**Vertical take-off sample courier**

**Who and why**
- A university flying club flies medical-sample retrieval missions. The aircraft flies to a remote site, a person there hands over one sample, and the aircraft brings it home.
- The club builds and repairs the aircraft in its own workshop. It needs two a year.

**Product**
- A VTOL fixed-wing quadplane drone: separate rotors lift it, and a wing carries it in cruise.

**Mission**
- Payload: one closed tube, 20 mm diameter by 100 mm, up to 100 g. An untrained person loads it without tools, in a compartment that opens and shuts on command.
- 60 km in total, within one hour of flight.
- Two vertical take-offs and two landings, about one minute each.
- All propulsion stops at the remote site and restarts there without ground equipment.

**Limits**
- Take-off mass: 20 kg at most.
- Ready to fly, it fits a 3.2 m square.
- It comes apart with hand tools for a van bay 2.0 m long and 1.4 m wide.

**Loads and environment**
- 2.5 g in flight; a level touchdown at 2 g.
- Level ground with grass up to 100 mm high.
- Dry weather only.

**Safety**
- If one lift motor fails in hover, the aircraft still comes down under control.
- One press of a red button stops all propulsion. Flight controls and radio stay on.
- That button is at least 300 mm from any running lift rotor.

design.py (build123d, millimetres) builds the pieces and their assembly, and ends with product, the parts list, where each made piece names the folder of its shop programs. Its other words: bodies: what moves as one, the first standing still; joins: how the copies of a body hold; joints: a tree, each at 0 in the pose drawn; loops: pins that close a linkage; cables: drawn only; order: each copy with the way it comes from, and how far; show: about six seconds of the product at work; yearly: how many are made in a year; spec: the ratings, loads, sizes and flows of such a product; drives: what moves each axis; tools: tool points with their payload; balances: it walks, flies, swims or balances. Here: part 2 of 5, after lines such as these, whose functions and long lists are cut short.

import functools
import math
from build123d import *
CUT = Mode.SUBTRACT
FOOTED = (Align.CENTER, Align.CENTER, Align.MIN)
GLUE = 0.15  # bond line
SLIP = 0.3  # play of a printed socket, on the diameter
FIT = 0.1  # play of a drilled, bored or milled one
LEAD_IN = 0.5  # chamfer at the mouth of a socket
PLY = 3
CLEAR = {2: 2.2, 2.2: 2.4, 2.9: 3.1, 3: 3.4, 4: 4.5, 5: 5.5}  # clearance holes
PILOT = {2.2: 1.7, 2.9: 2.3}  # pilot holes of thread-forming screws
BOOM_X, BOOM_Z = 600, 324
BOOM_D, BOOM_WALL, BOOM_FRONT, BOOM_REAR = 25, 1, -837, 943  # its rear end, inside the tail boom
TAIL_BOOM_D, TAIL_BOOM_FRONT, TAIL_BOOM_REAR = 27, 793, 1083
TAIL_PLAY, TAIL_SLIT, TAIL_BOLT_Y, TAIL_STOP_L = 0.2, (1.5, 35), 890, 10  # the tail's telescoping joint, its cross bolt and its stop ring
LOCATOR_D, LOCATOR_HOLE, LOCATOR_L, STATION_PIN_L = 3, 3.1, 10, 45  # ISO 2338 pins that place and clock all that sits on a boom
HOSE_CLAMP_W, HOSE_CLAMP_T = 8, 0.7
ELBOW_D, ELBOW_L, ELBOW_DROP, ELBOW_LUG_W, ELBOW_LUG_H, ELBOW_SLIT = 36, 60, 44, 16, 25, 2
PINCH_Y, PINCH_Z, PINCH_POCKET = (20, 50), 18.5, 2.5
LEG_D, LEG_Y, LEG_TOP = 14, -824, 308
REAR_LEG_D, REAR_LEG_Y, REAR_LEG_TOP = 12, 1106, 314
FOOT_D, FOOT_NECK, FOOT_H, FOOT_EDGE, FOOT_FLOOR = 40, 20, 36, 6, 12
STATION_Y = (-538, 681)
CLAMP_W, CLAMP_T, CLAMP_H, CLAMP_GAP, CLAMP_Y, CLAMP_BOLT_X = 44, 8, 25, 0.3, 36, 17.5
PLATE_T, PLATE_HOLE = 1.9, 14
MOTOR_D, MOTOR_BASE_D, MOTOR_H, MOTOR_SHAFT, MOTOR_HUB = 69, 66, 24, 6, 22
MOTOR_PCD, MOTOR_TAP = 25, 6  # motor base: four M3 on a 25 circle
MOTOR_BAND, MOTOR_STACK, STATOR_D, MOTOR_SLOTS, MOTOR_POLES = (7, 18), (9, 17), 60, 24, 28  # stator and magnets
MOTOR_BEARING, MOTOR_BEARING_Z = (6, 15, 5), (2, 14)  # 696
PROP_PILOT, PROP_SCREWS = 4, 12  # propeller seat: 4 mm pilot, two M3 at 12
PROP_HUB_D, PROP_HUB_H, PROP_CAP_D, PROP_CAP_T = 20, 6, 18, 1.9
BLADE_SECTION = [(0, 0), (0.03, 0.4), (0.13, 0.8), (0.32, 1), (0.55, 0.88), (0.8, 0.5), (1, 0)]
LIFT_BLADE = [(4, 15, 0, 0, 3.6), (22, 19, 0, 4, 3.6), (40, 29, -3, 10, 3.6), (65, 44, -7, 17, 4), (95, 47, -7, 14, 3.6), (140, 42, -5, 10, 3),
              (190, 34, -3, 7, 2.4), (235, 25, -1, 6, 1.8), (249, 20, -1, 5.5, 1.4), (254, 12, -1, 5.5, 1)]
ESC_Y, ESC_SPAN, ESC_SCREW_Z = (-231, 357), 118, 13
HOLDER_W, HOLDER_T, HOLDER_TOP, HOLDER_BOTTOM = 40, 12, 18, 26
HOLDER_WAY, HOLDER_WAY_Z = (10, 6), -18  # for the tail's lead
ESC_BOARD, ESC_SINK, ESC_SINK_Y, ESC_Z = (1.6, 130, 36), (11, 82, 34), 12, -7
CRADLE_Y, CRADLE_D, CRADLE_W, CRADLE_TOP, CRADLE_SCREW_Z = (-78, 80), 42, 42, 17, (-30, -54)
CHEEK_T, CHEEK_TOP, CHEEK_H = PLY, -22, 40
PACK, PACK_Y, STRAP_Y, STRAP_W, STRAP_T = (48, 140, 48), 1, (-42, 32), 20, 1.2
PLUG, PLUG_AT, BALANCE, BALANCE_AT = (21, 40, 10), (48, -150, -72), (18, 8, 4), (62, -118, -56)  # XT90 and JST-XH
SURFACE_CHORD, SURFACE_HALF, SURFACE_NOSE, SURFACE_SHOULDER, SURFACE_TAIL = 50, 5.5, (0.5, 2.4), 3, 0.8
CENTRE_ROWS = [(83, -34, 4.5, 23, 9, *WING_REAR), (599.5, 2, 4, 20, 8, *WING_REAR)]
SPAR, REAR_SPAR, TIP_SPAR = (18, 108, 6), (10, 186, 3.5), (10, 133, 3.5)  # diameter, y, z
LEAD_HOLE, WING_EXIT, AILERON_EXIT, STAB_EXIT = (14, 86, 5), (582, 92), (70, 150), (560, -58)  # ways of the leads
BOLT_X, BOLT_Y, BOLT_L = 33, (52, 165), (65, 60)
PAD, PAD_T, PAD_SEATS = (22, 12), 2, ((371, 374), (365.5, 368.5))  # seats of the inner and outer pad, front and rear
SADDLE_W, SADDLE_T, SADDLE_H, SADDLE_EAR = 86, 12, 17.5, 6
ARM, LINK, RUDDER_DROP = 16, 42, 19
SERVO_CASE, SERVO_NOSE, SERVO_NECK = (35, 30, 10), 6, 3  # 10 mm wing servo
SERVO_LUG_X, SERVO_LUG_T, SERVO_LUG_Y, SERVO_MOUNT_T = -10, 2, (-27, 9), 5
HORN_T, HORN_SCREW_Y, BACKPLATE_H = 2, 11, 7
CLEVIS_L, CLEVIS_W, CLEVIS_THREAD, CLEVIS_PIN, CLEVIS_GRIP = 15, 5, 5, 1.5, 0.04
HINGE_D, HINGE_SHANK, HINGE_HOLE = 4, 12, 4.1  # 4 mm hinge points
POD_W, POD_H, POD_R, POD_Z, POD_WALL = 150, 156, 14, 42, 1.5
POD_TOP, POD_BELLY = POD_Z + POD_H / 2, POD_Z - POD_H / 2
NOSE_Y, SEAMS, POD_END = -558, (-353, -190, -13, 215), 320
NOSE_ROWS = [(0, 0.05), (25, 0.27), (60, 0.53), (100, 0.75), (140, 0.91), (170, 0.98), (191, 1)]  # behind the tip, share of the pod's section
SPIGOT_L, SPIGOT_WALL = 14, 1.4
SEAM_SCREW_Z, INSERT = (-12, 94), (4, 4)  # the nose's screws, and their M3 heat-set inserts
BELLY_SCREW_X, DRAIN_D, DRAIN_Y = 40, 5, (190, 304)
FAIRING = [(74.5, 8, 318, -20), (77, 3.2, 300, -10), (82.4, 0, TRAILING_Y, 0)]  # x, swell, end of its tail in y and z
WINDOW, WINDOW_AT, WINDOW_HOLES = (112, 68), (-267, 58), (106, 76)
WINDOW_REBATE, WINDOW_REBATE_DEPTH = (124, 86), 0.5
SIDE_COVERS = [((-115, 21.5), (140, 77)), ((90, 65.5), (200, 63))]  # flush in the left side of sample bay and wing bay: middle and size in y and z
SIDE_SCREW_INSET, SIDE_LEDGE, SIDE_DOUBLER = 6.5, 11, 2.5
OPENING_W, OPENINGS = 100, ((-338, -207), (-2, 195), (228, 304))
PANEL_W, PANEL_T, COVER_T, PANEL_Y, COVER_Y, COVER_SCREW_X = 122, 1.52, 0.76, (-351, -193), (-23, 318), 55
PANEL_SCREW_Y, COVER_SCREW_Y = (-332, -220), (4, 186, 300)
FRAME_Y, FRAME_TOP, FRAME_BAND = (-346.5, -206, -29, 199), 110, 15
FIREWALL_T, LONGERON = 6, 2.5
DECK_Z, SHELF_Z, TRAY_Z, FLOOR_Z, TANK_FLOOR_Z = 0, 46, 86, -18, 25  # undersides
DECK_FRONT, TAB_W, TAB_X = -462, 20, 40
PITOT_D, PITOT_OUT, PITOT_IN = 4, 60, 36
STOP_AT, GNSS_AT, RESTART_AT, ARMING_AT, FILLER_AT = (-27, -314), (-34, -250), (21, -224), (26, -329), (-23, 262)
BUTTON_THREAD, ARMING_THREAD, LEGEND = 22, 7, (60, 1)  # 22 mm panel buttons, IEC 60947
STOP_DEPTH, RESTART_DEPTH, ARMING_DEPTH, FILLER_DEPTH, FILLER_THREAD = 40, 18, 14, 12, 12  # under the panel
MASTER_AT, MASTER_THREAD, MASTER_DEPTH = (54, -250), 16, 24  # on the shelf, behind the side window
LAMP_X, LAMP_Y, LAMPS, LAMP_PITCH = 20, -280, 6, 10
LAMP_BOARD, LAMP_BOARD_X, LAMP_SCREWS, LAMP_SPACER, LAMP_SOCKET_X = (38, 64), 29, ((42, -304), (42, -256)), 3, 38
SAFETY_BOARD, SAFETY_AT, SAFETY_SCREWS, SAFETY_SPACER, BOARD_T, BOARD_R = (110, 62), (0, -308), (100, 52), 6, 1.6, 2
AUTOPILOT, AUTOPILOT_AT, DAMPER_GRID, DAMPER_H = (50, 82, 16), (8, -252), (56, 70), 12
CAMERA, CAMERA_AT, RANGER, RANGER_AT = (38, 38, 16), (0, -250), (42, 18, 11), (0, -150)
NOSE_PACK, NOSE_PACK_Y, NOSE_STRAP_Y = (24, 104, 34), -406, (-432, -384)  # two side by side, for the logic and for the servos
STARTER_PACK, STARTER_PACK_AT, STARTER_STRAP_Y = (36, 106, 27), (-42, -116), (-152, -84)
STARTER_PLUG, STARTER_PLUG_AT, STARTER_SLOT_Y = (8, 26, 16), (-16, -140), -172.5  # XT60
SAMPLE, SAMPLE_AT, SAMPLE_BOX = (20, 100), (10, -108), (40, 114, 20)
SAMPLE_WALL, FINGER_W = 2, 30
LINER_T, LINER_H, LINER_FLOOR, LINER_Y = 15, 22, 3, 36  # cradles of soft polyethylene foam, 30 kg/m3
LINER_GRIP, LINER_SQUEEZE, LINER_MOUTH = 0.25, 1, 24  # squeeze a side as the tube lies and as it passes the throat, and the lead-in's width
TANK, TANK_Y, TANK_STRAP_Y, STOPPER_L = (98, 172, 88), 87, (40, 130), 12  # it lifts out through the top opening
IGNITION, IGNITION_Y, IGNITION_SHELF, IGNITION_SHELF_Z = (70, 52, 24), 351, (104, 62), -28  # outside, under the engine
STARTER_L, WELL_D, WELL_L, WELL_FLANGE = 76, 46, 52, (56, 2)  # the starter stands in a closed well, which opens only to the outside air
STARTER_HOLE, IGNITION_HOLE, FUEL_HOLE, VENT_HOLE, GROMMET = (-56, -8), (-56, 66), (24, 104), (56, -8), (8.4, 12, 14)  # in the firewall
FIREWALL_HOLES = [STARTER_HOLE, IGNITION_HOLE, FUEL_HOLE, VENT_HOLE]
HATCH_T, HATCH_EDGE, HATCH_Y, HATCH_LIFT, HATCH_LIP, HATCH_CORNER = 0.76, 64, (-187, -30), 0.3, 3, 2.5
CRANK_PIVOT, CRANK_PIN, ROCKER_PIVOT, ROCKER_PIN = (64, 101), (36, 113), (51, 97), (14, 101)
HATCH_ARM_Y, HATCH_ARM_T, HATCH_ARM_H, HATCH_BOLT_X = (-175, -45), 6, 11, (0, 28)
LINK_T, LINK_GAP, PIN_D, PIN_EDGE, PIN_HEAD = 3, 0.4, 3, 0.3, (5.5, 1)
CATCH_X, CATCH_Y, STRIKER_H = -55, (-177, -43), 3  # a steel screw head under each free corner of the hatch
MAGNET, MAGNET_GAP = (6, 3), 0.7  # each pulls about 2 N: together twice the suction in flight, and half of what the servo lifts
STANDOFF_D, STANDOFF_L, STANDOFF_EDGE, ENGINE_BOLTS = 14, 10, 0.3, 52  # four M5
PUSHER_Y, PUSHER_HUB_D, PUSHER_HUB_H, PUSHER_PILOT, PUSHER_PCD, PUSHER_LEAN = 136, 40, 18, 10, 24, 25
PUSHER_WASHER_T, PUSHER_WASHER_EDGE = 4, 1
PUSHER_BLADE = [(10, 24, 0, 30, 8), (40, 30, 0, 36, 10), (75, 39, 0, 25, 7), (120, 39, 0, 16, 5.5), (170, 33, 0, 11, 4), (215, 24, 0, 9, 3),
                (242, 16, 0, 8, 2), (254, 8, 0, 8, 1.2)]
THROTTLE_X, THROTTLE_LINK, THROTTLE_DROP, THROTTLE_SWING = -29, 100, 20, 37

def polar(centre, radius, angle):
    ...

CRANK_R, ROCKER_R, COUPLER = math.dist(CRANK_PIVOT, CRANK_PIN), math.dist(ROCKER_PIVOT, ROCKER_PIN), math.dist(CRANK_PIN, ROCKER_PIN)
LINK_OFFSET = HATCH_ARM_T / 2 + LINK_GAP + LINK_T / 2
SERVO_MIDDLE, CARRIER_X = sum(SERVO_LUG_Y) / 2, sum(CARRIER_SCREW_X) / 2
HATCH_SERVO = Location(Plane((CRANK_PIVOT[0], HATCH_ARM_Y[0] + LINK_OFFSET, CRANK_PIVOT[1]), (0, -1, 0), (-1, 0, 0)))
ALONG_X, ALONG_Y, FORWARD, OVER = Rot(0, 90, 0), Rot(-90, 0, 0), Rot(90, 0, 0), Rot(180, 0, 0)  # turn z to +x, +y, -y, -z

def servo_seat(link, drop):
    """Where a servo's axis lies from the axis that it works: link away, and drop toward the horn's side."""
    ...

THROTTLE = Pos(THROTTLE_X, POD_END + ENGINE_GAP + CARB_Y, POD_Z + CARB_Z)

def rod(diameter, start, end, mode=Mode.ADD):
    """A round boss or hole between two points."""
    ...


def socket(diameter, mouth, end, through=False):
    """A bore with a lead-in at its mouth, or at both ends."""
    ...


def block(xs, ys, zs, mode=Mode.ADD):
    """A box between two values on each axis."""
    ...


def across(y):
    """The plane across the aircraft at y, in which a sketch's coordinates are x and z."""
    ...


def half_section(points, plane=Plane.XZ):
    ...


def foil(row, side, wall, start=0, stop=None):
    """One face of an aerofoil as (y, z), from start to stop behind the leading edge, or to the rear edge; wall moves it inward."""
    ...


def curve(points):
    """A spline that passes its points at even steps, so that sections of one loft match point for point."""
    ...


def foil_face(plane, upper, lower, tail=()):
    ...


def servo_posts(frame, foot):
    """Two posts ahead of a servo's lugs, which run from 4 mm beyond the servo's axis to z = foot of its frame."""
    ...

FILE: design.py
# Booms

def make_elbow():
    leg = LEG_Y - BOOM_FRONT
    with BuildPart() as elbow:
        rod(ELBOW_D, (0, 0, 0), (0, ELBOW_L, 0))
        chamfer(elbow.edges().filter_by(GeomType.CIRCLE), 1)
        with BuildSketch(Plane.YZ):
            with Locations((ELBOW_L / 2, ELBOW_LUG_H / 2)):
                Rectangle(ELBOW_L, ELBOW_LUG_H)
            chamfer(vertices().group_by(Axis.Y)[-1], 6)
        extrude(amount=ELBOW_LUG_W / 2, both=True)
        for z, width, length in ((-4, ELBOW_D - 3, 46), (-26, 27, 30), (-ELBOW_DROP, 24, 2 * leg)):
            with BuildSketch(Plane.XY.offset(z)):
                with Locations((0, length / 2)):
                    Rectangle(width, length)
                fillet(vertices().group_by(Axis.Y)[-1], 11)
                chamfer(vertices().group_by(Axis.Y)[0], 4)
        loft(ruled=True)
        socket(BOOM_D + SLIP / 2, (0, ELBOW_L, 0), (0, 0, 0))
        block((-ELBOW_SLIT / 2, ELBOW_SLIT / 2), (0, ELBOW_L), (0, ELBOW_LUG_H), CUT)
        socket(LEG_D + SLIP, (0, leg, -ELBOW_DROP), (0, leg, LEG_TOP - BOOM_Z))
        for y in PINCH_Y:
            rod(CLEAR[3], (-ELBOW_D, y, PINCH_Z), (ELBOW_D, y, PINCH_Z), CUT)
            for way in (1, -1):
                rod(8, (way * ELBOW_LUG_W / 2, y, PINCH_Z), (way * ELBOW_D, y, PINCH_Z), CUT)
        with BuildSketch(Plane.YZ.offset(ELBOW_LUG_W / 2)):  # pockets of the nuts
            with Locations(*[(y, PINCH_Z) for y in PINCH_Y]):
                RegularPolygon((5.5 + SLIP) / 2, 6, major_radius=False)
        extrude(amount=-PINCH_POCKET, mode=CUT)
    return elbow.part


def foot_outline():
    with BuildSketch(Plane.XZ) as outline:
        Polygon((0, 0), (FOOT_D / 2 + 2, 0), (FOOT_NECK / 2, FOOT_H), (0, FOOT_H), align=None)
        fillet(vertices().sort_by(Axis.X)[-1], FOOT_EDGE)
    return outline.sketch


def foot(leg):
    with BuildPart() as cone:
        revolve(foot_outline(), Axis.Z)
        socket(leg + FIT, (0, 0, FOOT_H), (0, 0, FOOT_FLOOR))
    return cone.part


def make_front_foot():
    return foot(LEG_D)


def make_rear_foot():
    return foot(REAR_LEG_D)


def half_clamp(width, thickness, height, bolt_x, bolt, ear=None, gap=CLAMP_GAP, bore=BOOM_D):
    """Half of a split clamp on the boom, which runs along y; with ear, a cap that is cut down beside the boom and has no locating pin."""
    with BuildPart() as clamp:
        with BuildSketch(Plane.XZ):
            with Locations((0, gap)):
                Rectangle(width, (ear or height) - gap, align=(Align.CENTER, Align.MIN))
            if ear:
                Circle(height)
                split(bisect_by=Plane.XZ.offset(-gap), keep=Keep.BOTTOM)
                fillet([v for v in vertices() if abs(v.Y - ear) < 0.01 and abs(v.X) < height], 4)
            Circle(bore / 2, mode=CUT)
        extrude(amount=thickness / 2, both=True)
        for x in (-bolt_x, bolt_x):
            rod(CLEAR[bolt], (x, 0, 0), (x, 0, height), CUT)
        if not ear:
            rod(LOCATOR_HOLE, (0, 0, 0), (0, 0, height), CUT)
    return clamp.part


def make_motor_clamp():
    return half_clamp(CLAMP_W, CLAMP_T, CLAMP_H, CLAMP_BOLT_X, 3)


def make_saddle():
    """Pinned and bonded on the boom, which then can't roll or slide, and keeps its rigging when it is unbolted."""
    return half_clamp(SADDLE_W, SADDLE_T, SADDLE_H, BOLT_X, 4, gap=0, bore=BOOM_D + FIT)


def make_saddle_cap():
    return half_clamp(SADDLE_W, SADDLE_T, SADDLE_H, BOLT_X, 4, SADDLE_EAR)


MOTOR_SCREWS = [polar((0, 0), MOTOR_PCD / 2, 45 + 90 * k) for k in range(4)]


def make_motor_plate():
    with BuildPart() as plate:
        with BuildSketch():
            RectangleRounded(CLAMP_W, 2 * CLAMP_Y + CLAMP_T, 2)
            Circle(PLATE_HOLE / 2, mode=CUT)
            with Locations(*MOTOR_SCREWS):
                Circle(CLEAR[3] / 2, mode=CUT)
            with GridLocations(2 * CLAMP_BOLT_X, 2 * CLAMP_Y, 2, 2):
                Circle(CLEAR[3] / 2, mode=CUT)
        extrude(amount=PLATE_T)
    return plate.part


def make_propeller_cap():
    with BuildPart() as cap:
        with BuildSketch():
            Circle(PROP_CAP_D / 2)
            with GridLocations(PROP_SCREWS, 0, 2, 1):
                Circle(1.6, mode=CUT)
        extrude(amount=PROP_CAP_T)
    return cap.part


def make_controller_holder():
    with BuildPart() as holder:
        with BuildSketch(Plane.XZ):
            with Locations((0, (HOLDER_TOP - HOLDER_BOTTOM) / 2)):
                RectangleRounded(HOLDER_W, HOLDER_TOP + HOLDER_BOTTOM, 1.5)
            with Locations((0, HOLDER_WAY_Z)):
                SlotOverall(*HOLDER_WAY, mode=CUT)
        extrude(amount=HOLDER_T / 2, both=True)
        rod(LOCATOR_D + SLIP, (0, 0, 0), (0, 0, HOLDER_TOP), CUT)
        socket(BOOM_D + SLIP, (0, -HOLDER_T / 2, 0), (0, HOLDER_T / 2, 0), True)
        for z in (ESC_Z - ESC_SCREW_Z, ESC_Z + ESC_SCREW_Z):
            for way in (1, -1):
                rod(PILOT[2.2], (way * HOLDER_W / 2, 0, z), (way * (HOLDER_W / 2 - 6), 0, z), CUT)
    return holder.part


def make_battery_holder():
    with BuildPart() as holder:
        with BuildSketch(Plane.XZ):
            Circle(CRADLE_D / 2)
            Polygon((-CRADLE_D / 2 + 2, 0), (-CRADLE_W / 2, CHEEK_TOP), (-CRADLE_W / 2, CHEEK_TOP - CHEEK_H), (CRADLE_W / 2, CHEEK_TOP - CHEEK_H),
                    (CRADLE_W / 2, CHEEK_TOP), (CRADLE_D / 2 - 2, 0), align=None)
            with Locations((0, CRADLE_TOP)):
                Rectangle(CRADLE_D, CRADLE_D, align=(Align.CENTER, Align.MIN), mode=CUT)
            with Locations((0, CHEEK_TOP - CHEEK_H / 2 + 2)):  # way for the leads
                RectangleRounded(24, 32, 6, mode=CUT)
        extrude(amount=HOLDER_T / 2, both=True)
        socket(BOOM_D + SLIP, (0, -HOLDER_T / 2, 0), (0, HOLDER_T / 2, 0), True)
        rod(LOCATOR_D + SLIP, (0, 0, 0), (0, 0, CRADLE_TOP), CUT)
        for z in CRADLE_SCREW_Z:
            rod(PILOT[2.9], (-CRADLE_W / 2, 0, z), (CRADLE_W / 2, 0, z), CUT)
    return holder.part


def make_battery_cheek():
    span = CRADLE_Y[1] - CRADLE_Y[0]
    with BuildPart() as cheek:
        with BuildSketch():
            RectangleRounded(span + HOLDER_T, CHEEK_H, 3)
            with GridLocations(span, CRADLE_SCREW_Z[0] - CRADLE_SCREW_Z[1], 2, 2):
                Circle(CLEAR[2.9] / 2, mode=CUT)
        extrude(amount=CHEEK_T)
    return cheek.part


# Pod, in the airframe's coordinates

def pod_face(y, inset=0, share=1):
    with BuildSketch(across(y)) as section:
        with Locations((0, POD_Z)):
            RectangleRounded(POD_W * share - 2 * inset, POD_H * share - 2 * inset, max(POD_R * (0.2 + 0.8 * share) - inset, 0.5))
    return section.sketch


def pod_prism(y0, y1, inset, mode=Mode.ADD):
    extrude(pod_face(y0, inset), amount=y1 - y0, dir=(0, 1, 0), mode=mode)


def fairing_face(x, swell, tail_y, tail_z):
    upper, lower = (foil(CENTRE_ROWS[0], side, -swell) for side in (1, -1))
    return foil_face(Plane.YZ.offset(x), upper, lower, [(tail_y, tail_z + way * SURFACE_TAIL) for way in (1, -1)])


@functools.cache
def hull():
    """The pod's skin behind the nose, with the fillets of the wing roots."""
    with BuildPart() as shell:
        loft([fairing_face(*row) for row in FAIRING], ruled=True)
        mirror(about=Plane.YZ)
        pod_prism(SEAMS[0], POD_END, 0)
        pod_prism(SEAMS[0], POD_END, POD_WALL, CUT)
        hollow = [foil(CENTRE_ROWS[0], side, 1.5)[:12] for side in (1, -1)]
        extrude(foil_face(Plane.YZ, *hollow), amount=FAIRING[-1][0] - POD_WALL, both=True, mode=CUT)
    return shell.part


# The nose's screws, two in each side and two in the belly, with z pointing out of the skin
SEAM_SEATS = [*(Pos(way * POD_W / 2, SEAMS[0] - SPIGOT_L / 2, z) * Rot(0, way * 90, 0) for way in (1, -1) for z in SEAM_SCREW_Z),
              *(Pos(way * BELLY_SCREW_X, SEAMS[0] - SPIGOT_L / 2, POD_BELLY) * OVER for way in (1, -1))]


def seam_rods(diameter, start, end, mode=Mode.ADD):
    """A boss or hole at each of the nose's screws, between two depths under the skin."""
    for place in SEAM_SEATS:
        rod(diameter, *((place * Pos(0, 0, -depth)).position for depth in (start, end)), mode)


def belly_opening(spot, size):
    """A sensor looks out here, and comes out here."""
    extrude(rounded_face(Plane.XY.offset(POD_BELLY), spot, size[0] + 4, size[1] + 4, 3), amount=3, mode=CUT)


def bay(number):
    """A length of the hull, with a spigot in front: the nose is screwed on the first, and the others are bonded all round."""
    front, rear = (*SEAMS, POD_END)[number:number + 2]
    with BuildPart() as shell:
        add(hull())
        block((-POD_W, POD_W), (front, rear), (-POD_H, 2 * POD_H), Mode.INTERSECT)
        loft([pod_face(front - y, POD_WALL + SLIP + lead) for y, lead in ((SPIGOT_L, LEAD_IN), (SPIGOT_L - 2 * LEAD_IN, 0), (0, 0))], ruled=True)
        pod_prism(front, front + 5, POD_WALL / 2)
        pod_prism(front - SPIGOT_L, front + 5, POD_WALL + SLIP + SPIGOT_WALL, CUT)
        for y in DRAIN_Y:  # for spilt fuel
            rod(DRAIN_D, (0, y, POD_BELLY), (0, y, POD_BELLY + 3), CUT)
    return shell.part


def top_opening(number, screws):
    """An opening in the pod's top, with bosses beside it for its cover's screws."""
    for x in (-COVER_SCREW_X, COVER_SCREW_X):
        for y in screws:
            rod(7, (x, y, POD_TOP - 0.5), (x, y, POD_TOP - 6))
            rod(PILOT[2.2], (x, y, POD_TOP), (x, y, POD_TOP - 6), CUT)
    extrude(rounded_face(Plane.XY.offset(POD_TOP), (0, sum(OPENINGS[number]) / 2), OPENING_W, OPENINGS[number][1] - OPENINGS[number][0], 6), amount=-4, mode=CUT)


def rounded_face(plane, centre, width, height, radius):
    with BuildSketch(plane) as section:
        with Locations(centre):
            RectangleRounded(width, height, radius)
    return section.sketch


def side_screws(number):
    middle, size = SIDE_COVERS[number]
    return [(middle[0] + i * (size[0] / 2 - SIDE_SCREW_INSET), middle[1] + j * (size[1] / 2 - SIDE_SCREW_INSET)) for i in (-1, 1) for j in (-1, 1)]


def side_face(number, margin):
    middle, size = SIDE_COVERS[number]
    return rounded_face(Plane.YZ.offset(POD_W / 2), middle, size[0] + 2 * margin, size[1] + 2 * margin, 4)


def side_opening(number):
    """An opening in the left side, with a rebate for its cover, a doubler behind that and a boss at each corner."""
    extrude(side_face(number, 2), amount=-SIDE_DOUBLER)
    for spot in side_screws(number):
        rod(7, (POD_W / 2, *spot), (POD_W / 2 - 7, *spot))
        rod(PILOT[2.2], (POD_W / 2, *spot), (POD_W / 2 - 7, *spot), CUT)
    extrude(side_face(number, SLIP), amount=-COVER_T, mode=CUT)
    extrude(side_face(number, -SIDE_LEDGE), amount=-SIDE_DOUBLER, mode=CUT)


def side_cover(number):
    with BuildPart() as cover:
        extrude(side_face(number, 0), amount=-COVER_T)
        for spot in side_screws(number):
            rod(CLEAR[2.2], (POD_W / 2, *spot), (POD_W / 2 - COVER_T, *spot), CUT)
    return cover.part


def make_radio_cover():
    return side_cover(0)


def make_tank_cover():
    return side_cover(1)


def make_nose_cone():
    with BuildPart() as nose:
        loft([pod_face(NOSE_Y + y, 0, share) for y, share in NOSE_ROWS])
        pod_prism(NOSE_Y + NOSE_ROWS[-1][0], SEAMS[0], 0)
        loft([pod_face(NOSE_Y + y, POD_WALL * (1 + (1 - share) / 2), share) for y, share in NOSE_ROWS[1:]], mode=CUT)
        pod_prism(NOSE_Y + NOSE_ROWS[-1][0] - 0.5, SEAMS[0], POD_WALL, CUT)
        rod(PITOT_D + SLIP, (0, NOSE_Y, POD_Z), (0, NOSE_Y + 30, POD_Z), CUT)
        seam_rods(CLEAR[3], 0, 3, CUT)
    return nose.part


def make_avionics_bay():
    with BuildPart() as shell:
        add(bay(0))
        seam_rods(9, POD_WALL + 1, 8)
        seam_rods(INSERT[0], 0, 8, CUT)
        top_opening(0, PANEL_SCREW_Y)
        side = Plane.YZ.offset(POD_W / 2)
        extrude(rounded_face(side, WINDOW_AT, *WINDOW_REBATE, 4), amount=-WINDOW_REBATE_DEPTH, mode=CUT)
        extrude(rounded_face(side, WINDOW_AT, *WINDOW, 4), amount=-3, mode=CUT)
        with BuildSketch(side):
            with Locations(WINDOW_AT), GridLocations(*WINDOW_HOLES, 2, 2):
                Circle(1.25)
        extrude(amount=-3, mode=CUT)
        belly_opening(CAMERA_AT, CAMERA)
    return shell.part


def make_sample_bay():
    wall = POD_W / 2 - POD_WALL / 2
    with BuildPart() as shell:
        servo_posts(HATCH_SERVO, CRANK_PIVOT[0] - wall)
        pod_prism(SEAMS[1], SEAMS[2], POD_WALL / 4, Mode.INTERSECT)
        add(bay(1))
        for y, pivots in zip(HATCH_ARM_Y, ([ROCKER_PIVOT], [ROCKER_PIVOT, CRANK_PIVOT])):  # lugs of the hatch's links
            with BuildSketch(across(y)):
                with Locations(ROCKER_PIVOT):
                    Circle(5)
                Polygon((ROCKER_PIVOT[0], ROCKER_PIVOT[1] - 5), (wall, 84), (wall, CRANK_PIVOT[1] + 4.5), (CRANK_PIVOT[0] - 3, CRANK_PIVOT[1] + 4.5), (ROCKER_PIVOT[0], ROCKER_PIVOT[1] + 5), align=None)
                with Locations(*pivots):
                    Circle((PIN_D + SLIP) / 2, mode=CUT)
            extrude(amount=HATCH_ARM_T / 2, both=True)
        for way in (1, -1):  # ledges of the floor
            block((way * wall, way * (wall - 7)), (SEAMS[1] + 5, FRAME_Y[2] - PLY / 2), (FLOOR_Z - 2, FLOOR_Z))
        block((-wall, 7 - wall), (SEAMS[1] + 5, FRAME_Y[2] - PLY / 2), (TRAY_Z - 2, TRAY_Z))
        with BuildPart():  # longerons beside the opening
            pod_prism(SEAMS[1], FRAME_Y[2] - PLY / 2 - GLUE, POD_WALL / 2)
            pod_prism(SEAMS[1], FRAME_Y[2], LONGERON, CUT)
            block((-POD_W, POD_W), (SEAMS[1], SEAMS[2]), (POD_BELLY, TRAY_Z + PLY + 1), CUT)
            block((-60, 56), (SEAMS[1], SEAMS[2]), (POD_BELLY, POD_TOP), CUT)
        block((-POD_W, 56), (HATCH_Y[0] + 3, HATCH_Y[1] - 6), (109, POD_TOP), CUT)
        for y, inward in zip(HATCH_ARM_Y, (1, -1)):  # slots for the cranks and the rockers
            for way, floor in ((inward, CRANK_PIVOT[1] - 4), (-inward, 112)):
                block((50, POD_W), (y + way * HATCH_ARM_T / 2, y + way * (LINK_OFFSET + 2.3)), (floor, POD_TOP), CUT)
        for y in CATCH_Y:  # brackets of the magnets
            bracket = [(-wall, 98), (-wall, POD_TOP - POD_R), (CATCH_X - 5, MAGNET_Z), (CATCH_X + 5, MAGNET_Z), (CATCH_X + 5, MAGNET_Z - 5)]
            extrude(half_section(bracket, across(y)), amount=4.5, both=True)
            rod(MAGNET[0] + SLIP, (CATCH_X, y, MAGNET_Z), (CATCH_X, y, MAGNET_Z - MAGNET[1]), CUT)
        side_opening(0)
        belly_opening(RANGER_AT, RANGER)
    return shell.part


def make_wing_bay():
    wall, root = POD_W / 2 - POD_WALL / 2, FAIRING[-1][0]
    with BuildPart() as shell:
        add(bay(2))
        top_opening(1, COVER_SCREW_Y[:2])
        side_opening(1)
        for way in (1, -1):
            block((way * wall, way * (wall - 8)), (SEAMS[2] + 5, 176), (TANK_FLOOR_Z - 2, TANK_FLOOR_Z))
            for diameter, y, z in (SPAR, REAR_SPAR):
                rod(diameter + 6, (way * 62, y, z), (way * root, y, z))
                block((way * 68, way * wall), (y - 1.5, y + 1.5), (POD_BELLY + POD_R, TANK_FLOOR_Z))
        for diameter, y, z in (SPAR, REAR_SPAR, LEAD_HOLE):
            socket(diameter + SLIP, (-root, y, z), (root, y, z), True)
    return shell.part


def make_engine_bay():
    with BuildPart() as shell:
        add(bay(3))
        top_opening(2, COVER_SCREW_Y[2:])
        with BuildPart():  # seat of the firewall
            pod_prism(POD_END - FIREWALL_T - 3, POD_END - FIREWALL_T, POD_WALL / 2)
            pod_prism(POD_END - FIREWALL_T - 3, POD_END - FIREWALL_T, 6, CUT)
    return shell.part


def frame(windows, slots=(), crown=0):
    """A plywood frame across the pod, about y = 0, with windows (z0, z1) and slots (z) for the tabs of trays; over the width crown it reaches the top."""
    with BuildPart() as plate:
        extrude(pod_face(0, POD_WALL + GLUE), amount=PLY / 2, both=True)
        for way in (1, -1):
            block((way * crown / 2, way * POD_W), (-PLY, PLY), (FRAME_TOP, POD_TOP), CUT)
        for z0, z1 in windows:
            extrude(rounded_face(across(0), (0, (z0 + z1) / 2), POD_W - 2 * FRAME_BAND, z1 - z0, 6), amount=PLY, both=True, mode=CUT)
        for z in slots:
            for x in (-TAB_X, TAB_X):
                block((x - TAB_W / 2 - GLUE, x + TAB_W / 2 + GLUE), (-PLY, PLY), (z - GLUE, z + PLY + GLUE), CUT)
    return plate.part


def make_front_frame():
    """Its crown takes the blow on the stop button."""
    with BuildPart() as plate:
        add(frame([(DECK_Z, 39), (56, 96)], [SHELF_Z], OPENING_W))
        block((FRAME_BAND - POD_W / 2, POD_W / 2 - FRAME_BAND), (-PLY, PLY), (DECK_Z, DECK_Z + 8), CUT)
    return plate.part


def make_bay_frame():
    return frame([(-24, -7), (10, 39), (56, 100)], [DECK_Z, SHELF_Z])


def make_hatch_frame():
    return frame([(-10, 78)], [TRAY_Z])


def make_tank_frame():
    return frame([(-22, 98)])


def make_firewall():
    with BuildPart() as plate:
        extrude(pod_face(0, POD_WALL + GLUE), amount=FIREWALL_T, dir=(0, -1, 0))
        with BuildSketch(across(0)):
            with Locations((0, POD_Z)):
                Circle(WELL_D / 2)
                with GridLocations(ENGINE_BOLTS, ENGINE_BOLTS, 2, 2):
                    Circle(CLEAR[5] / 2)
            with Locations(*FIREWALL_HOLES):
                Circle(GROMMET[1] / 2)
            with Locations((THROTTLE_X, 91)):
                SlotOverall(20, 8, rotation=90)
            with Locations(*[(x, IGNITION_SHELF_Z + FIREWALL_T / 2) for x in (-TAB_X, TAB_X)]):
                Rectangle(TAB_W + 2 * GLUE, FIREWALL_T + 2 * GLUE)
        extrude(amount=FIREWALL_T, mode=CUT)
    return plate.part


def make_starter_well():
    """It shuts the starter's brushes off from the bays that hold petrol."""
    inner, outer, (flange, seat) = WELL_D / 2, WELL_D / 2 + POD_WALL, WELL_FLANGE
    with BuildPart() as well:
        revolve(half_section([(inner, 0), (flange / 2, 0), (flange / 2, seat), (outer, seat), (outer, WELL_L), (0, WELL_L), (0, WELL_L - POD_WALL), (inner, WELL_L - POD_WALL)]), Axis.Z)
    return well.part


TRAY_W = POD_W - 2 * (POD_WALL + GLUE)


def tabs(y, length=PLY):
    """Two tabs of a tray, which pass through the frame at y."""
    with Locations((-TAB_X, y), (TAB_X, y)):
        Rectangle(TAB_W, length)


def strap_slots(x, width, ys, slot=3):
    """Slots on both sides of what a strap holds down."""
    with Locations(*[(x + way * (width + slot) / 2, y) for way in (1, -1) for y in ys]):
        RectangleRounded(slot, STRAP_W + 3, 1, mode=CUT)


SAFETY_HOLES = [(SAFETY_AT[0] + i * SAFETY_SCREWS[0] / 2, SAFETY_AT[1] + j * SAFETY_SCREWS[1] / 2) for i in (-1, 1) for j in (-1, 1)]
BETWEEN_FRAMES = (FRAME_Y[0] + PLY / 2, FRAME_Y[1] - PLY / 2)


def make_avionics_deck():
    front, rear = BETWEEN_FRAMES
    neck = POD_W / 2 - FRAME_BAND - GLUE
    outline = [(34, DECK_FRONT), (neck, -400), (neck, front), (TRAY_W / 2, front), (TRAY_W / 2, rear)]
    with BuildPart() as deck:
        with BuildSketch():
            Polygon(*outline, *[(-x, y) for x, y in outline[::-1]], align=None)
            tabs(FRAME_Y[1])
            strap_slots(0, 2 * NOSE_PACK[0], NOSE_STRAP_Y)
            with Locations(*SAFETY_HOLES):
                Circle(CLEAR[3] / 2, mode=CUT)
            with Locations((-58, CAMERA_AT[1])):
                SlotOverall(30, 12, rotation=90, mode=CUT)
        extrude(amount=PLY)
    return deck.part


def make_avionics_shelf():
    front, rear = BETWEEN_FRAMES
    with BuildPart() as shelf:
        with BuildSketch():
            with Locations((0, (front + rear) / 2)):
                Rectangle(TRAY_W - 12, rear - front)
            tabs(FRAME_Y[0])
            tabs(FRAME_Y[1])
            with Locations((0, -318)):  # ways to the safety board's plugs and screws
                RectangleRounded(112, 42, 6, mode=CUT)
            with Locations((-50, -254)):
                RectangleRounded(18, 68, 6, mode=CUT)
            with Locations(SAFETY_HOLES[3]):
                Circle(4, mode=CUT)
            with Locations(MASTER_AT):
                Circle((MASTER_THREAD + SLIP) / 2, mode=CUT)
        extrude(amount=PLY)
    return shelf.part


def make_autopilot_plate():
    with BuildPart() as plate:
        with BuildSketch():
            RectangleRounded(DAMPER_GRID[0] + 16, DAMPER_GRID[1] + 16, 8)
        extrude(amount=PAD_T)
    return plate.part


def make_sample_tray():
    front, rear = SEAMS[1] + 6, FRAME_Y[2] - PLY / 2
    with BuildPart() as tray:
        with BuildSketch():
            Polygon((-TRAY_W / 2, front), (36, front), (36, rear - 4), (TAB_X + TAB_W / 2, rear - 4), (TAB_X + TAB_W / 2, rear), (-TRAY_W / 2, rear), align=None)
            tabs(FRAME_Y[2])
            strap_slots(STARTER_PACK_AT[0], STARTER_PACK[0], STARTER_STRAP_Y)
            with Locations((STARTER_PLUG_AT[0], STARTER_SLOT_Y)):
                SlotOverall(15, 8, rotation=90, mode=CUT)
        extrude(amount=PLY)
    return tray.part


def make_radio_floor():
    front, rear = SEAMS[1] + 6, FRAME_Y[2] - PLY / 2
    with BuildPart() as floor:
        with BuildSketch():
            with Locations((0, (front + rear) / 2)):
                Rectangle(POD_W - 2 * (SIDE_DOUBLER + SLIP), rear - front)
            with Locations((0, RANGER_AT[1] + 28)):
                SlotOverall(24, 10, mode=CUT)
        extrude(amount=PLY)
    return floor.part


def make_tank_floor():
    with BuildPart() as floor:
        with BuildSketch():
            with Locations((0, TANK_Y)):
                Rectangle(TRAY_W, TANK[1] + 16)
                with GridLocations(0, 56, 1, 3):
                    RectangleRounded(70, 36, 8, mode=CUT)
            strap_slots(0, TANK[0], TANK_STRAP_Y)
        extrude(amount=PLY)
    return floor.part


def make_ignition_shelf():
    with BuildPart() as shelf:
        with BuildSketch():
            with Locations((0, POD_END)):
                Rectangle(*IGNITION_SHELF, align=(Align.CENTER, Align.MIN))
            fillet(vertices().group_by(Axis.Y)[-1], 8)
            tabs(POD_END - FIREWALL_T / 2, FIREWALL_T)
            strap_slots(0, IGNITION[0], [IGNITION_Y], slot=5)
        extrude(amount=FIREWALL_T)
    return shelf.part


LAMP_YS = [LAMP_Y + (k - (LAMPS - 1) / 2) * LAMP_PITCH for k in range(LAMPS)]


def cover_outline(span, screws):
    with Locations((0, sum(span) / 2)):
        RectangleRounded(PANEL_W, span[1] - span[0], 3)
    with Locations(*[(x, y) for x in (-COVER_SCREW_X, COVER_SCREW_X) for y in screws]):
        Circle(CLEAR[2.2] / 2, mode=CUT)


def make_top_panel():
    with BuildPart() as panel:
        with BuildSketch():
            cover_outline(PANEL_Y, PANEL_SCREW_Y)
            for spots, diameter in (([STOP_AT, RESTART_AT], BUTTON_THREAD + SLIP), ([ARMING_AT], ARMING_THREAD + SLIP), ([GNSS_AT], 8), (LAMP_SCREWS, CLEAR[3]), ([(LAMP_X, y) for y in LAMP_YS], 3.3)):
                with Locations(*spots):
                    Circle(diameter / 2, mode=CUT)
        extrude(amount=PANEL_T)
    return panel.part


def make_rear_cover():
    with BuildPart() as cover:
        with BuildSketch():
            cover_outline(COVER_Y, COVER_SCREW_Y)
            with Locations(FILLER_AT):
                Circle((FILLER_THREAD + SLIP) / 2, mode=CUT)
        extrude(amount=COVER_T)
    return cover.part


def circuit_board(size, holes):
    with BuildPart() as board:
        with BuildSketch():
            RectangleRounded(*size, BOARD_R)
            with Locations(*holes):
                Circle(1.6, mode=CUT)
        extrude(amount=BOARD_T)
    return board.part


def make_safety_board():
    return circuit_board(SAFETY_BOARD, [(x - SAFETY_AT[0], y - SAFETY_AT[1]) for x, y in SAFETY_HOLES])


def make_lamp_board():
    with BuildPart() as board:
        add(circuit_board(LAMP_BOARD, [(x - LAMP_BOARD_X, y - LAMP_Y) for x, y in LAMP_SCREWS]))
        with Locations(*[(LAMP_X - LAMP_BOARD_X + lead, y - LAMP_Y, 0) for y in LAMP_YS for lead in (-1.27, 1.27)]):
            Cylinder(0.45, 2 * BOARD_T, mode=CUT)
    return board.part


SAMPLE_ROOM = [side - 2 * SAMPLE_WALL for side in SAMPLE_BOX[:2]]


def make_sample_holder():
    with BuildPart() as holder:
        extrude(rounded_face(Plane.XY, (0, 0), *SAMPLE_BOX[:2], 4), amount=SAMPLE_BOX[2])
        extrude(rounded_face(Plane.XY.offset(SAMPLE_WALL), (0, 0), *SAMPLE_ROOM, 2), amount=SAMPLE_BOX[2], mode=CUT)
        notch = rounded_face(Plane.YZ, (0, SAMPLE_WALL + SAMPLE_BOX[2]), FINGER_W, 2 * SAMPLE_BOX[2], 4)  # down to the floor
        extrude(notch, amount=SAMPLE_BOX[0], both=True, mode=CUT)
    return holder.part


def make_sample_liner():
    """A foam cradle that the tube snaps into through a flared throat."""
    seat, throat, axis = SAMPLE[0] / 2 - LINER_GRIP, SAMPLE[0] / 2 - LINER_SQUEEZE, LINER_FLOOR + SAMPLE[0] / 2
    neck = axis + math.sqrt(seat**2 - throat**2)
    with BuildPart() as liner:
        with BuildSketch(Plane.XZ):
            Rectangle(SAMPLE_ROOM[0] - 2 * GLUE, LINER_H, align=(Align.CENTER, Align.MIN))
            with Locations((0, axis)):
                Circle(seat, mode=CUT)
            Polygon((-throat, neck), (throat, neck), (LINER_MOUTH / 2, LINER_H), (-LINER_MOUTH / 2, LINER_H), align=None, mode=CUT)
        extrude(amount=LINER_T / 2, both=True)
    return liner.part

def make_throttle_bracket():
    seat = (THROTTLE * servo_seat(THROTTLE_LINK, THROTTLE_DROP)).position
    reach = POD_END - FIREWALL_T - seat.Y
    with BuildPart() as bracket:
        block((-SERVO_MOUNT_T / 2, SERVO_MOUNT_T / 2), (SERVO_LUG_Y[0] - 5, reach), (-9, 9))
        block((-14, 6), (reach - 3, reach), (-9, 9))
        with BuildSketch(Plane.YZ):
            with Locations((SERVO_MIDDLE, 0)):
                Rectangle(SERVO_CASE[1] + 2 * SLIP, SERVO_CASE[2] + 2 * SLIP)
            with Locations(*[(y, 0) for y in SERVO_LUG_Y]):
                Circle(PILOT[2.2] / 2)
        extrude(amount=SERVO_MOUNT_T, both=True, mode=CUT)
    return bracket.part


# Sample hatch, drawn shut

HATCH_Z, HATCH_R = POD_TOP + HATCH_LIFT, POD_R + HATCH_LIFT
HATCH_BOLTS = [(x, y) for y in HATCH_ARM_Y for x in HATCH_BOLT_X]
CATCHES, MAGNET_Z = [(CATCH_X, y) for y in CATCH_Y], HATCH_Z - STRIKER_H - MAGNET_GAP


def make_hatch():
    corner = (POD_R - POD_W / 2, POD_TOP - POD_R)
    with BuildPart() as hatch:
        with BuildSketch(across(HATCH_Y[0])):
            with Locations(corner):
                Circle(HATCH_R + HATCH_T)
                Circle(HATCH_R, mode=CUT)
                Rectangle(POD_W, POD_W, align=(Align.MAX, Align.MIN), mode=Mode.INTERSECT)
                with Locations((0, HATCH_R)):
                    Rectangle(HATCH_EDGE - corner[0], HATCH_T, align=Align.MIN)
                with Locations((-HATCH_R, 0)):
                    Rectangle(HATCH_T, HATCH_LIP, align=Align.MAX)
        extrude(amount=HATCH_Y[1] - HATCH_Y[0], dir=(0, 1, 0))
        fillet(hatch.edges().filter_by(Axis.Z).group_by(Axis.X)[-1] + hatch.edges().filter_by(Axis.X).group_by(Axis.Z)[0], HATCH_CORNER)
        for spots, screw in ((HATCH_BOLTS, 2), (CATCHES, 3)):
            with Locations(*[(x, y, HATCH_Z) for x, y in spots]):
                Cylinder(CLEAR[screw] / 2, 4, mode=CUT)
    return hatch.part


def make_hatch_arm():
    low, tip = HATCH_Z - HATCH_ARM_H, HATCH_BOLT_X[0] - 6
    with BuildPart() as arm:
        with BuildSketch(Plane.XZ):
            Polygon((tip, HATCH_Z), (tip, low), (ROCKER_PIN[0] - 5.5, low), (ROCKER_PIN[0] - 5.5, ROCKER_PIN[1]), (ROCKER_PIN[0] + 5.5, ROCKER_PIN[1]), (ROCKER_PIN[0] + 5.5, low),
                    (CRANK_PIN[0], low), (CRANK_PIN[0] + 5.5, CRANK_PIN[1]), (CRANK_PIN[0] + 5.5, HATCH_Z), align=None)
            with Locations(ROCKER_PIN, CRANK_PIN):
                Circle(5.5)
                Circle((PIN_D + FIT) / 2, mode=CUT)
        extrude(amount=HATCH_ARM_T / 2, both=True)
        for x in HATCH_BOLT_X:
            rod(CLEAR[2], (x, 0, low), (x, 0, HATCH_Z), CUT)
    return arm.part


def link_face(length, width):
    with BuildSketch() as link:
        with Locations((length / 2, 0)):
            Rectangle(length, width)
        with Locations((0, 0), (length, 0)):
            Circle(4.5)
            Circle((PIN_D + FIT) / 2, mode=CUT)
    return link.sketch


def make_hatch_rocker():
    with BuildPart() as rocker:
        extrude(link_face(ROCKER_R, 4.5), amount=LINK_T / 2, both=True)
    return rocker.part


def make_hatch_crank():
    with BuildPart() as crank:
        extrude(link_face(CRANK_R, 7), amount=LINK_T / 2, both=True)
    return crank.part


PIN_L = LINK_T + 2 * LINK_GAP + HATCH_ARM_T - 0.6


def make_hatch_pin():
    with BuildPart() as pin:
        revolve(half_section([(0, -PIN_L), (PIN_D / 2 - PIN_EDGE, -PIN_L), (PIN_D / 2, PIN_EDGE - PIN_L), (PIN_D / 2, 0), (PIN_HEAD[0] / 2, 0), (PIN_HEAD[0] / 2, PIN_HEAD[1]), (0, PIN_HEAD[1])]), Axis.Z)
    return pin.part


def make_engine_standoff():
    with BuildPart() as standoff:
        Cylinder(STANDOFF_D / 2, STANDOFF_L, align=FOOTED)
        chamfer(standoff.edges().filter_by(GeomType.CIRCLE), STANDOFF_EDGE)
        Hole(CLEAR[5] / 2)
    return standoff.part


PUSHER_SCREWS = [polar((0, 0), PUSHER_PCD / 2, 45 + 90 * k) for k in range(4)]


def make_pusher_washer():
    with BuildPart() as washer:
        Cylinder(PUSHER_HUB_D / 2 - 2, PUSHER_WASHER_T, align=FOOTED)
        chamfer(washer.edges().filter_by(GeomType.CIRCLE).sort_by(Axis.Z)[-1], PUSHER_WASHER_EDGE)
        Hole((PUSHER_PILOT + 2 * FIT) / 2)
        with Locations(*PUSHER_SCREWS):
            Hole(CLEAR[4] / 2)
    return washer.part


# Bought: tubes, fasteners and fittings

def make_tube(diameter, length, wall=0):
    """A tube, rod or spacer along z from 0."""
    with BuildPart() as tube:
        Cylinder(diameter / 2, length, align=FOOTED)
        if wall:
            Hole(diameter / 2 - wall)
    return tube.part


def make_pin(diameter, length):
    """A rod with a lead-in at both ends, along z from 0."""
    with BuildPart() as pin:
        Cylinder(diameter / 2, length, align=FOOTED)
        chamfer(pin.edges().filter_by(GeomType.CIRCLE), diameter / 10)
    return pin.part


HOLDER_Y = [y + way * ESC_SPAN / 2 for y in ESC_Y for way in (-1, 1)]
# y, and the top of the saddle or holder that the pin stands in
LOCATORS = [(y, top) for ys, top in ((BOLT_Y, SADDLE_H), (HOLDER_Y, HOLDER_TOP), (CRADLE_Y, CRADLE_TOP)) for y in ys]
STATION_PIN_Y = [y + math.copysign(CLAMP_Y, y) for y in STATION_Y]


def make_boom():
    """All its holes are drilled in one jig, in one line."""
    with BuildPart() as tube:
        rod(BOOM_D, (0, BOOM_FRONT, 0), (0, BOOM_REAR, 0))
        chamfer(tube.edges().filter_by(GeomType.CIRCLE), LEAD_IN)
        rod(BOOM_D - 2 * BOOM_WALL, (0, BOOM_FRONT, 0), (0, BOOM_REAR, 0), CUT)
        for y, _ in LOCATORS:
            rod(LOCATOR_HOLE, (0, y, 0), (0, y, BOOM_D), CUT)
        for y in (*STATION_PIN_Y, TAIL_BOLT_Y):
            rod(LOCATOR_HOLE, (0, y, -BOOM_D), (0, y, BOOM_D), CUT)
    return tube.part


def make_tail_boom():
    """It slides over the boom up to its stop ring; its slit ends in a round hole."""
    width, end = TAIL_SLIT[0], TAIL_BOOM_FRONT + TAIL_SLIT[1]
    with BuildPart() as tube:
        rod(TAIL_BOOM_D, (0, TAIL_BOOM_FRONT, 0), (0, TAIL_BOOM_REAR, 0))
        socket(BOOM_D + TAIL_PLAY, (0, TAIL_BOOM_FRONT, 0), (0, TAIL_BOOM_REAR, 0))
        block((-width / 2, width / 2), (TAIL_BOOM_FRONT, end), (-TAIL_BOOM_D, TAIL_BOOM_D), CUT)
        for y in (end, TAIL_BOLT_Y):
            rod(LOCATOR_HOLE, (0, y, -TAIL_BOOM_D), (0, y, TAIL_BOOM_D), CUT)
    return tube.part


def make_hose_clamp(diameter):
    with BuildPart() as clamp:
        add(make_tube(diameter + 2 * HOSE_CLAMP_T, HOSE_CLAMP_W, HOSE_CLAMP_T))
        rod(7, (-8, diameter / 2 + 3.7, HOSE_CLAMP_W / 2), (8, diameter / 2 + 3.7, HOSE_CLAMP_W / 2))
    return clamp.part


def make_screw(kind, size, length):
    """Socket cap, button head and pan head screws; the head stands on z = 0."""
    head, height = {"cap": {3: (5.5, 3), 4: (7, 4), 5: (8.5, 5)}, "button": {3: (5.7, 1.65)}, "pan": {2: (4, 1.6), 2.2: (4.2, 1.8), 2.9: (5.5, 2.4)}}[kind][size]
    rim, crown = (0.9, 0.45) if kind == "cap" else (0.3, 0.28)
    with BuildPart() as screw:
        revolve(half_section([(0, -length), (size * 0.38, -length), (size / 2, size * 0.12 - length), (size / 2, 0), (head / 2, 0), (head / 2, height * rim), (head * crown, height), (0, height)]), Axis.Z)
        with BuildSketch(Plane.XY.offset(height)):
            if kind == "pan":
                Rectangle(size * 0.9, size * 0.22)
                Rectangle(size * 0.22, size * 0.9)
            else:
                RegularPolygon(size * (0.4 if kind == "cap" else 0.32), 6, major_radius=False)
        extrude(amount=-0.55 * height, mode=CUT)
    return screw.part


def make_nut(size, locking=True):
    """ISO 10511, with its nylon collar, or plain ISO 4032."""
    flats, hexagon, height = {2: (4, 1.6, 2.2), 3: (5.5, 2.4, 4), 4: (7, 3.2, 5)}[size]
    with BuildPart() as nut:
        with BuildSketch():
            RegularPolygon(flats / 2, 6, major_radius=False)
        extrude(amount=hexagon)
        if locking:
            Cylinder(flats * 0.46, height, align=FOOTED)
        Hole(size / 2)
    return nut.part


def make_insert():
    with BuildPart() as insert:
        rod(INSERT[0], (0, 0, 0), (0, 0, -INSERT[1]))
        Hole(1.5)
    return insert.part


def make_board_standoff():
    with BuildPart() as standoff:
        with BuildSketch():
            RegularPolygon(2.5, 6, major_radius=False)
        extrude(amount=SAFETY_SPACER)
        rod(3, (0, 0, 0), (0, 0, -8))
        rod(3, (0, 0, 1), (0, 0, SAFETY_SPACER), CUT)
    return standoff.part


def make_case(size, radius=3):
    """A cell pack or a cased unit, standing on z = 0."""
    with BuildPart() as case:
        Box(*size, align=FOOTED)
        fillet(case.edges(), radius)
    return case.part


def make_strap(width, height, radius):
    """A hook-and-loop strap round a section of that width and height, which stands on z = 0; y runs across the strap."""
    with BuildPart() as strap:
        with BuildSketch(Plane.XZ):
            Rectangle(width, height, align=(Align.CENTER, Align.MIN))
            inside = fillet(vertices().group_by(Axis.Y)[-1], radius)
            offset(amount=STRAP_T)
            add(inside, mode=CUT)
        extrude(amount=STRAP_W / 2, both=True)
    return strap.part


def make_hinge_half(fixed):
    """Half of a pinned hinge point: the fork with its pin lies on -y, the eye on +y."""
    way = -1 if fixed else 1
    with BuildPart() as half:
        rod(HINGE_D, (0, way * 2, 0), (0, way * HINGE_SHANK, 0))
        for cheek in ((-1.3, -0.7), (0.7, 1.3)) if fixed else ((-0.65, 0.65),):
            rod(2.8, (cheek[0], 0, 0), (cheek[1], 0, 0))
            block(cheek, (0, way * 2.5), (-1, 1))
        rod(1 if fixed else 1.06, (-1, 0, 0), (1, 0, 0), Mode.ADD if fixed else CUT)
    return half.part


def make_clevis():
    """Its pin lies along x, its thread along +y."""
    with BuildPart() as clevis:
        rod(CLEVIS_W, (-CLEVIS_W / 2, 0, 0), (CLEVIS_W / 2, 0, 0))
        block((-CLEVIS_W / 2, CLEVIS_W / 2), (0, CLEVIS_L), (-2, 2))
        block((-HORN_T / 2 - 0.15, HORN_T / 2 + 0.15), (-CLEVIS_W, 8), (-3, 3), CUT)
        rod(CLEVIS_PIN - CLEVIS_GRIP, (-CLEVIS_W, 0, 0), (CLEVIS_W, 0, 0), CUT)
        rod(2, (0, 8, 0), (0, CLEVIS_L, 0), CUT)
    return clevis.part


# Bought: servos, with the output's axis along x

def make_servo_case():
    depth, length, width = SERVO_CASE
    with BuildPart() as case:
        block((-SERVO_NECK - depth, -SERVO_NECK), (SERVO_NOSE - length, SERVO_NOSE), (-width / 2, width / 2))
        block((SERVO_LUG_X, SERVO_LUG_X + SERVO_LUG_T), (SERVO_LUG_Y[0] - 3, SERVO_LUG_Y[1] + 3), (-4, 4))
        for y in SERVO_LUG_Y:
            rod(CLEAR[2.2], (SERVO_LUG_X, y, 0), (0, y, 0), CUT)
        rod(5.06, (-SERVO_NECK - 6, 0, 0), (0, 0, 0), CUT)
    return case.part


def make_servo_arm(length=ARM, thickness=HORN_T, hole=CLEVIS_PIN + FIT):
    with BuildPart() as arm:
        with BuildSketch(Plane.YZ):
            Circle(4)
            Polygon((-3.5, 0), (-hole * 1.2, -length), (hole * 1.2, -length), (3.5, 0), align=None)
            with Locations((0, -length)):
                Circle(hole / 2 + 2)
                Circle(hole / 2, mode=CUT)
        extrude(amount=thickness / 2, both=True)
        rod(5, (-SERVO_NECK - 5.95, 0, 0), (0, 0, 0))
    return arm.part


# Bought: lift motor, standing on z = 0

def make_motor_base():
    bore, outside, width = MOTOR_BEARING
    low, high = MOTOR_BEARING_Z[0] + width, MOTOR_BEARING_Z[1]
    rim = MOTOR_BAND[0] - 0.5
    with BuildPart() as base:
        revolve(half_section([(outside / 2, 0), (MOTOR_BASE_D / 2 - 2, 0), (MOTOR_BASE_D / 2, 2), (MOTOR_BASE_D / 2, rim), (MOTOR_BASE_D / 2 - 1.5, rim), (MOTOR_BASE_D / 2 - 2.5, 2),
                              (17, 2), (16, MOTOR_TAP + 1), (MOTOR_HUB / 2, MOTOR_TAP + 1), (MOTOR_HUB / 2, high + width), (outside / 2, high + width), (outside / 2, high),
                              (outside / 2 - 1, high), (outside / 2 - 1, low), (outside / 2, low)]), Axis.Z)
        for spot in MOTOR_SCREWS:
            rod(3, (*spot, 0), (*spot, MOTOR_TAP), CUT)
    return base.part


def make_motor_stator():
    with BuildPart() as stator:
        with BuildSketch(Plane.XY.offset(MOTOR_STACK[0])):
            Circle(19)
            Circle(MOTOR_HUB / 2, mode=CUT)
            with PolarLocations(STATOR_D / 2 - 0.7, MOTOR_SLOTS):
                Rectangle(1.2, 6)
        extrude(amount=MOTOR_STACK[1] - MOTOR_STACK[0])
        with Locations((0, 0, sum(MOTOR_STACK) / 2)), PolarLocations(23.7, MOTOR_SLOTS):
            Box(10.4, 4.4, 11)
    return stator.part


def make_motor_ring():
    with BuildPart() as ring:
        with Locations((0, 0, MOTOR_BAND[0])):
            add(make_tube(MOTOR_D, MOTOR_BAND[1] - MOTOR_BAND[0], 2))
        with Locations((0, 0, sum(MOTOR_STACK) / 2)), PolarLocations(STATOR_D / 2 + 1.7, MOTOR_POLES):  # magnets
            Box(2.6, 5.4, MOTOR_STACK[1] - MOTOR_STACK[0])
    return ring.part


def make_motor_bell():
    edge, top, seat = MOTOR_D / 2, MOTOR_H - 1, MOTOR_BEARING_Z[1] + MOTOR_BEARING[2]
    with BuildPart() as bell:
        revolve(half_section([(0, 0.6), (MOTOR_SHAFT / 2 + 1.2, 0.6), (MOTOR_SHAFT / 2 + 1.2, MOTOR_BEARING_Z[0] - 0.05), (MOTOR_SHAFT / 2 - 0.02, MOTOR_BEARING_Z[0] - 0.05),
                              (MOTOR_SHAFT / 2 - 0.02, seat + 0.05), (4.2, seat + 0.05), (4.2, seat + 0.5), (10, seat + 0.5), (12, top - 1.5), (edge - 3, top - 1.5), (edge - 2, MOTOR_BAND[1]),
                              (edge, MOTOR_BAND[1]), (edge, top - 1.5), (edge - 1.5, top), (PROP_HUB_D / 2, top), (PROP_HUB_D / 2, MOTOR_H), (PROP_PILOT / 2, MOTOR_H),
                              (PROP_PILOT / 2, MOTOR_H + 4), (0, MOTOR_H + 4)]), Axis.Z)
        for x in (-PROP_SCREWS / 2, PROP_SCREWS / 2):
            rod(3, (x, 0, seat + 0.5), (x, 0, MOTOR_H), CUT)
    return bell.part


def make_bearing(bore, outside, width):
    with BuildPart() as bearing:
        add(make_tube(outside, width, (outside - bore) / 2))
        for z in (0, width - 0.3):
            with Locations((0, 0, z)):
                add(make_tube(outside - 2.2, 0.3, (outside - bore) / 2 - 2.2), mode=CUT)
    return bearing.part


def propeller(rows, sense, hub_diameter, hub_height):
    """Two blades along x on a hub about the origin; turning by sense about z, it pulls toward +z."""
    with BuildPart() as screw:
        for radius, chord, ahead, angle, thickness in rows:
            with BuildSketch(Plane.YZ.offset(radius)):
                with BuildLine(), Locations(Rot(0, 0, sense * angle) * Pos(sense * ahead, 0)):
                    for side, bulge in ((1, 0.8), (-1, 0.2)):
                        add(curve([(sense * chord * (0.5 - u), side * bulge * thickness * h) for u, h in BLADE_SECTION]))
                make_face()
        loft()
        add(screw.part, rotation=(0, 0, 180))
        Cylinder(hub_diameter / 2, hub_height)
    return screw.part


def make_lift_propeller(sense):
    with BuildPart() as screw:
        add(propeller(LIFT_BLADE, sense, PROP_HUB_D, PROP_HUB_H))
        Hole((PROP_PILOT + 0.05) / 2)
        with GridLocations(PROP_SCREWS, 0, 2, 1):
            Hole(1.6)
    return screw.part


def make_pusher():
    with BuildPart() as screw:
        add(propeller(PUSHER_BLADE, 1, PUSHER_HUB_D, PUSHER_HUB_H))
        for way in (1, -1):
            rod(PUSHER_HUB_D + 4, (0, 0, way * PUSHER_HUB_H / 2), (0, 0, way * PUSHER_HUB_H), CUT)
        Hole((PUSHER_PILOT + 0.05) / 2)
        with Locations(*PUSHER_SCREWS):
            Hole(CLEAR[4] / 2)
    return screw.part


# Bought: speed controller, on x = 0, with its motor's end toward +y

def make_controller_board():
    with BuildPart() as board:
        block((0, ESC_BOARD[0]), (-ESC_BOARD[1] / 2, ESC_BOARD[1] / 2), (-ESC_BOARD[2] / 2, ESC_BOARD[2] / 2))
        for way in (1, -1):
            rod(10, (ESC_BOARD[0] + 4.8, -51, way * 7), (ESC_BOARD[0] + 4.8, -32, way * 7))
            for y in (-ESC_SPAN / 2, ESC_SPAN / 2):
                rod(CLEAR[2.2], (0, y, way * ESC_SCREW_Z), (ESC_BOARD[0], y, way * ESC_SCREW_Z), CUT)
    return board.part


def make_controller_sink():
    with BuildPart() as sink:
        with Locations((ESC_BOARD[0] + ESC_SINK[0] / 2, ESC_SINK_Y, 0)):
            Box(*ESC_SINK)
        with Locations(*[(ESC_BOARD[0] + ESC_SINK[0], ESC_SINK_Y, 4 * k - 14) for k in range(8)]):
            Box(6, ESC_SINK[1], 2, mode=CUT)
    return sink.part


def make_battery_plug():
    """An XT90 pair, mated."""
    with BuildPart() as plug:
        with BuildSketch(Plane.XZ):
            RectangleRounded(PLUG[0], PLUG[2], 3)
        extrude(amount=PLUG[1] / 2, both=True)
    return plug.part
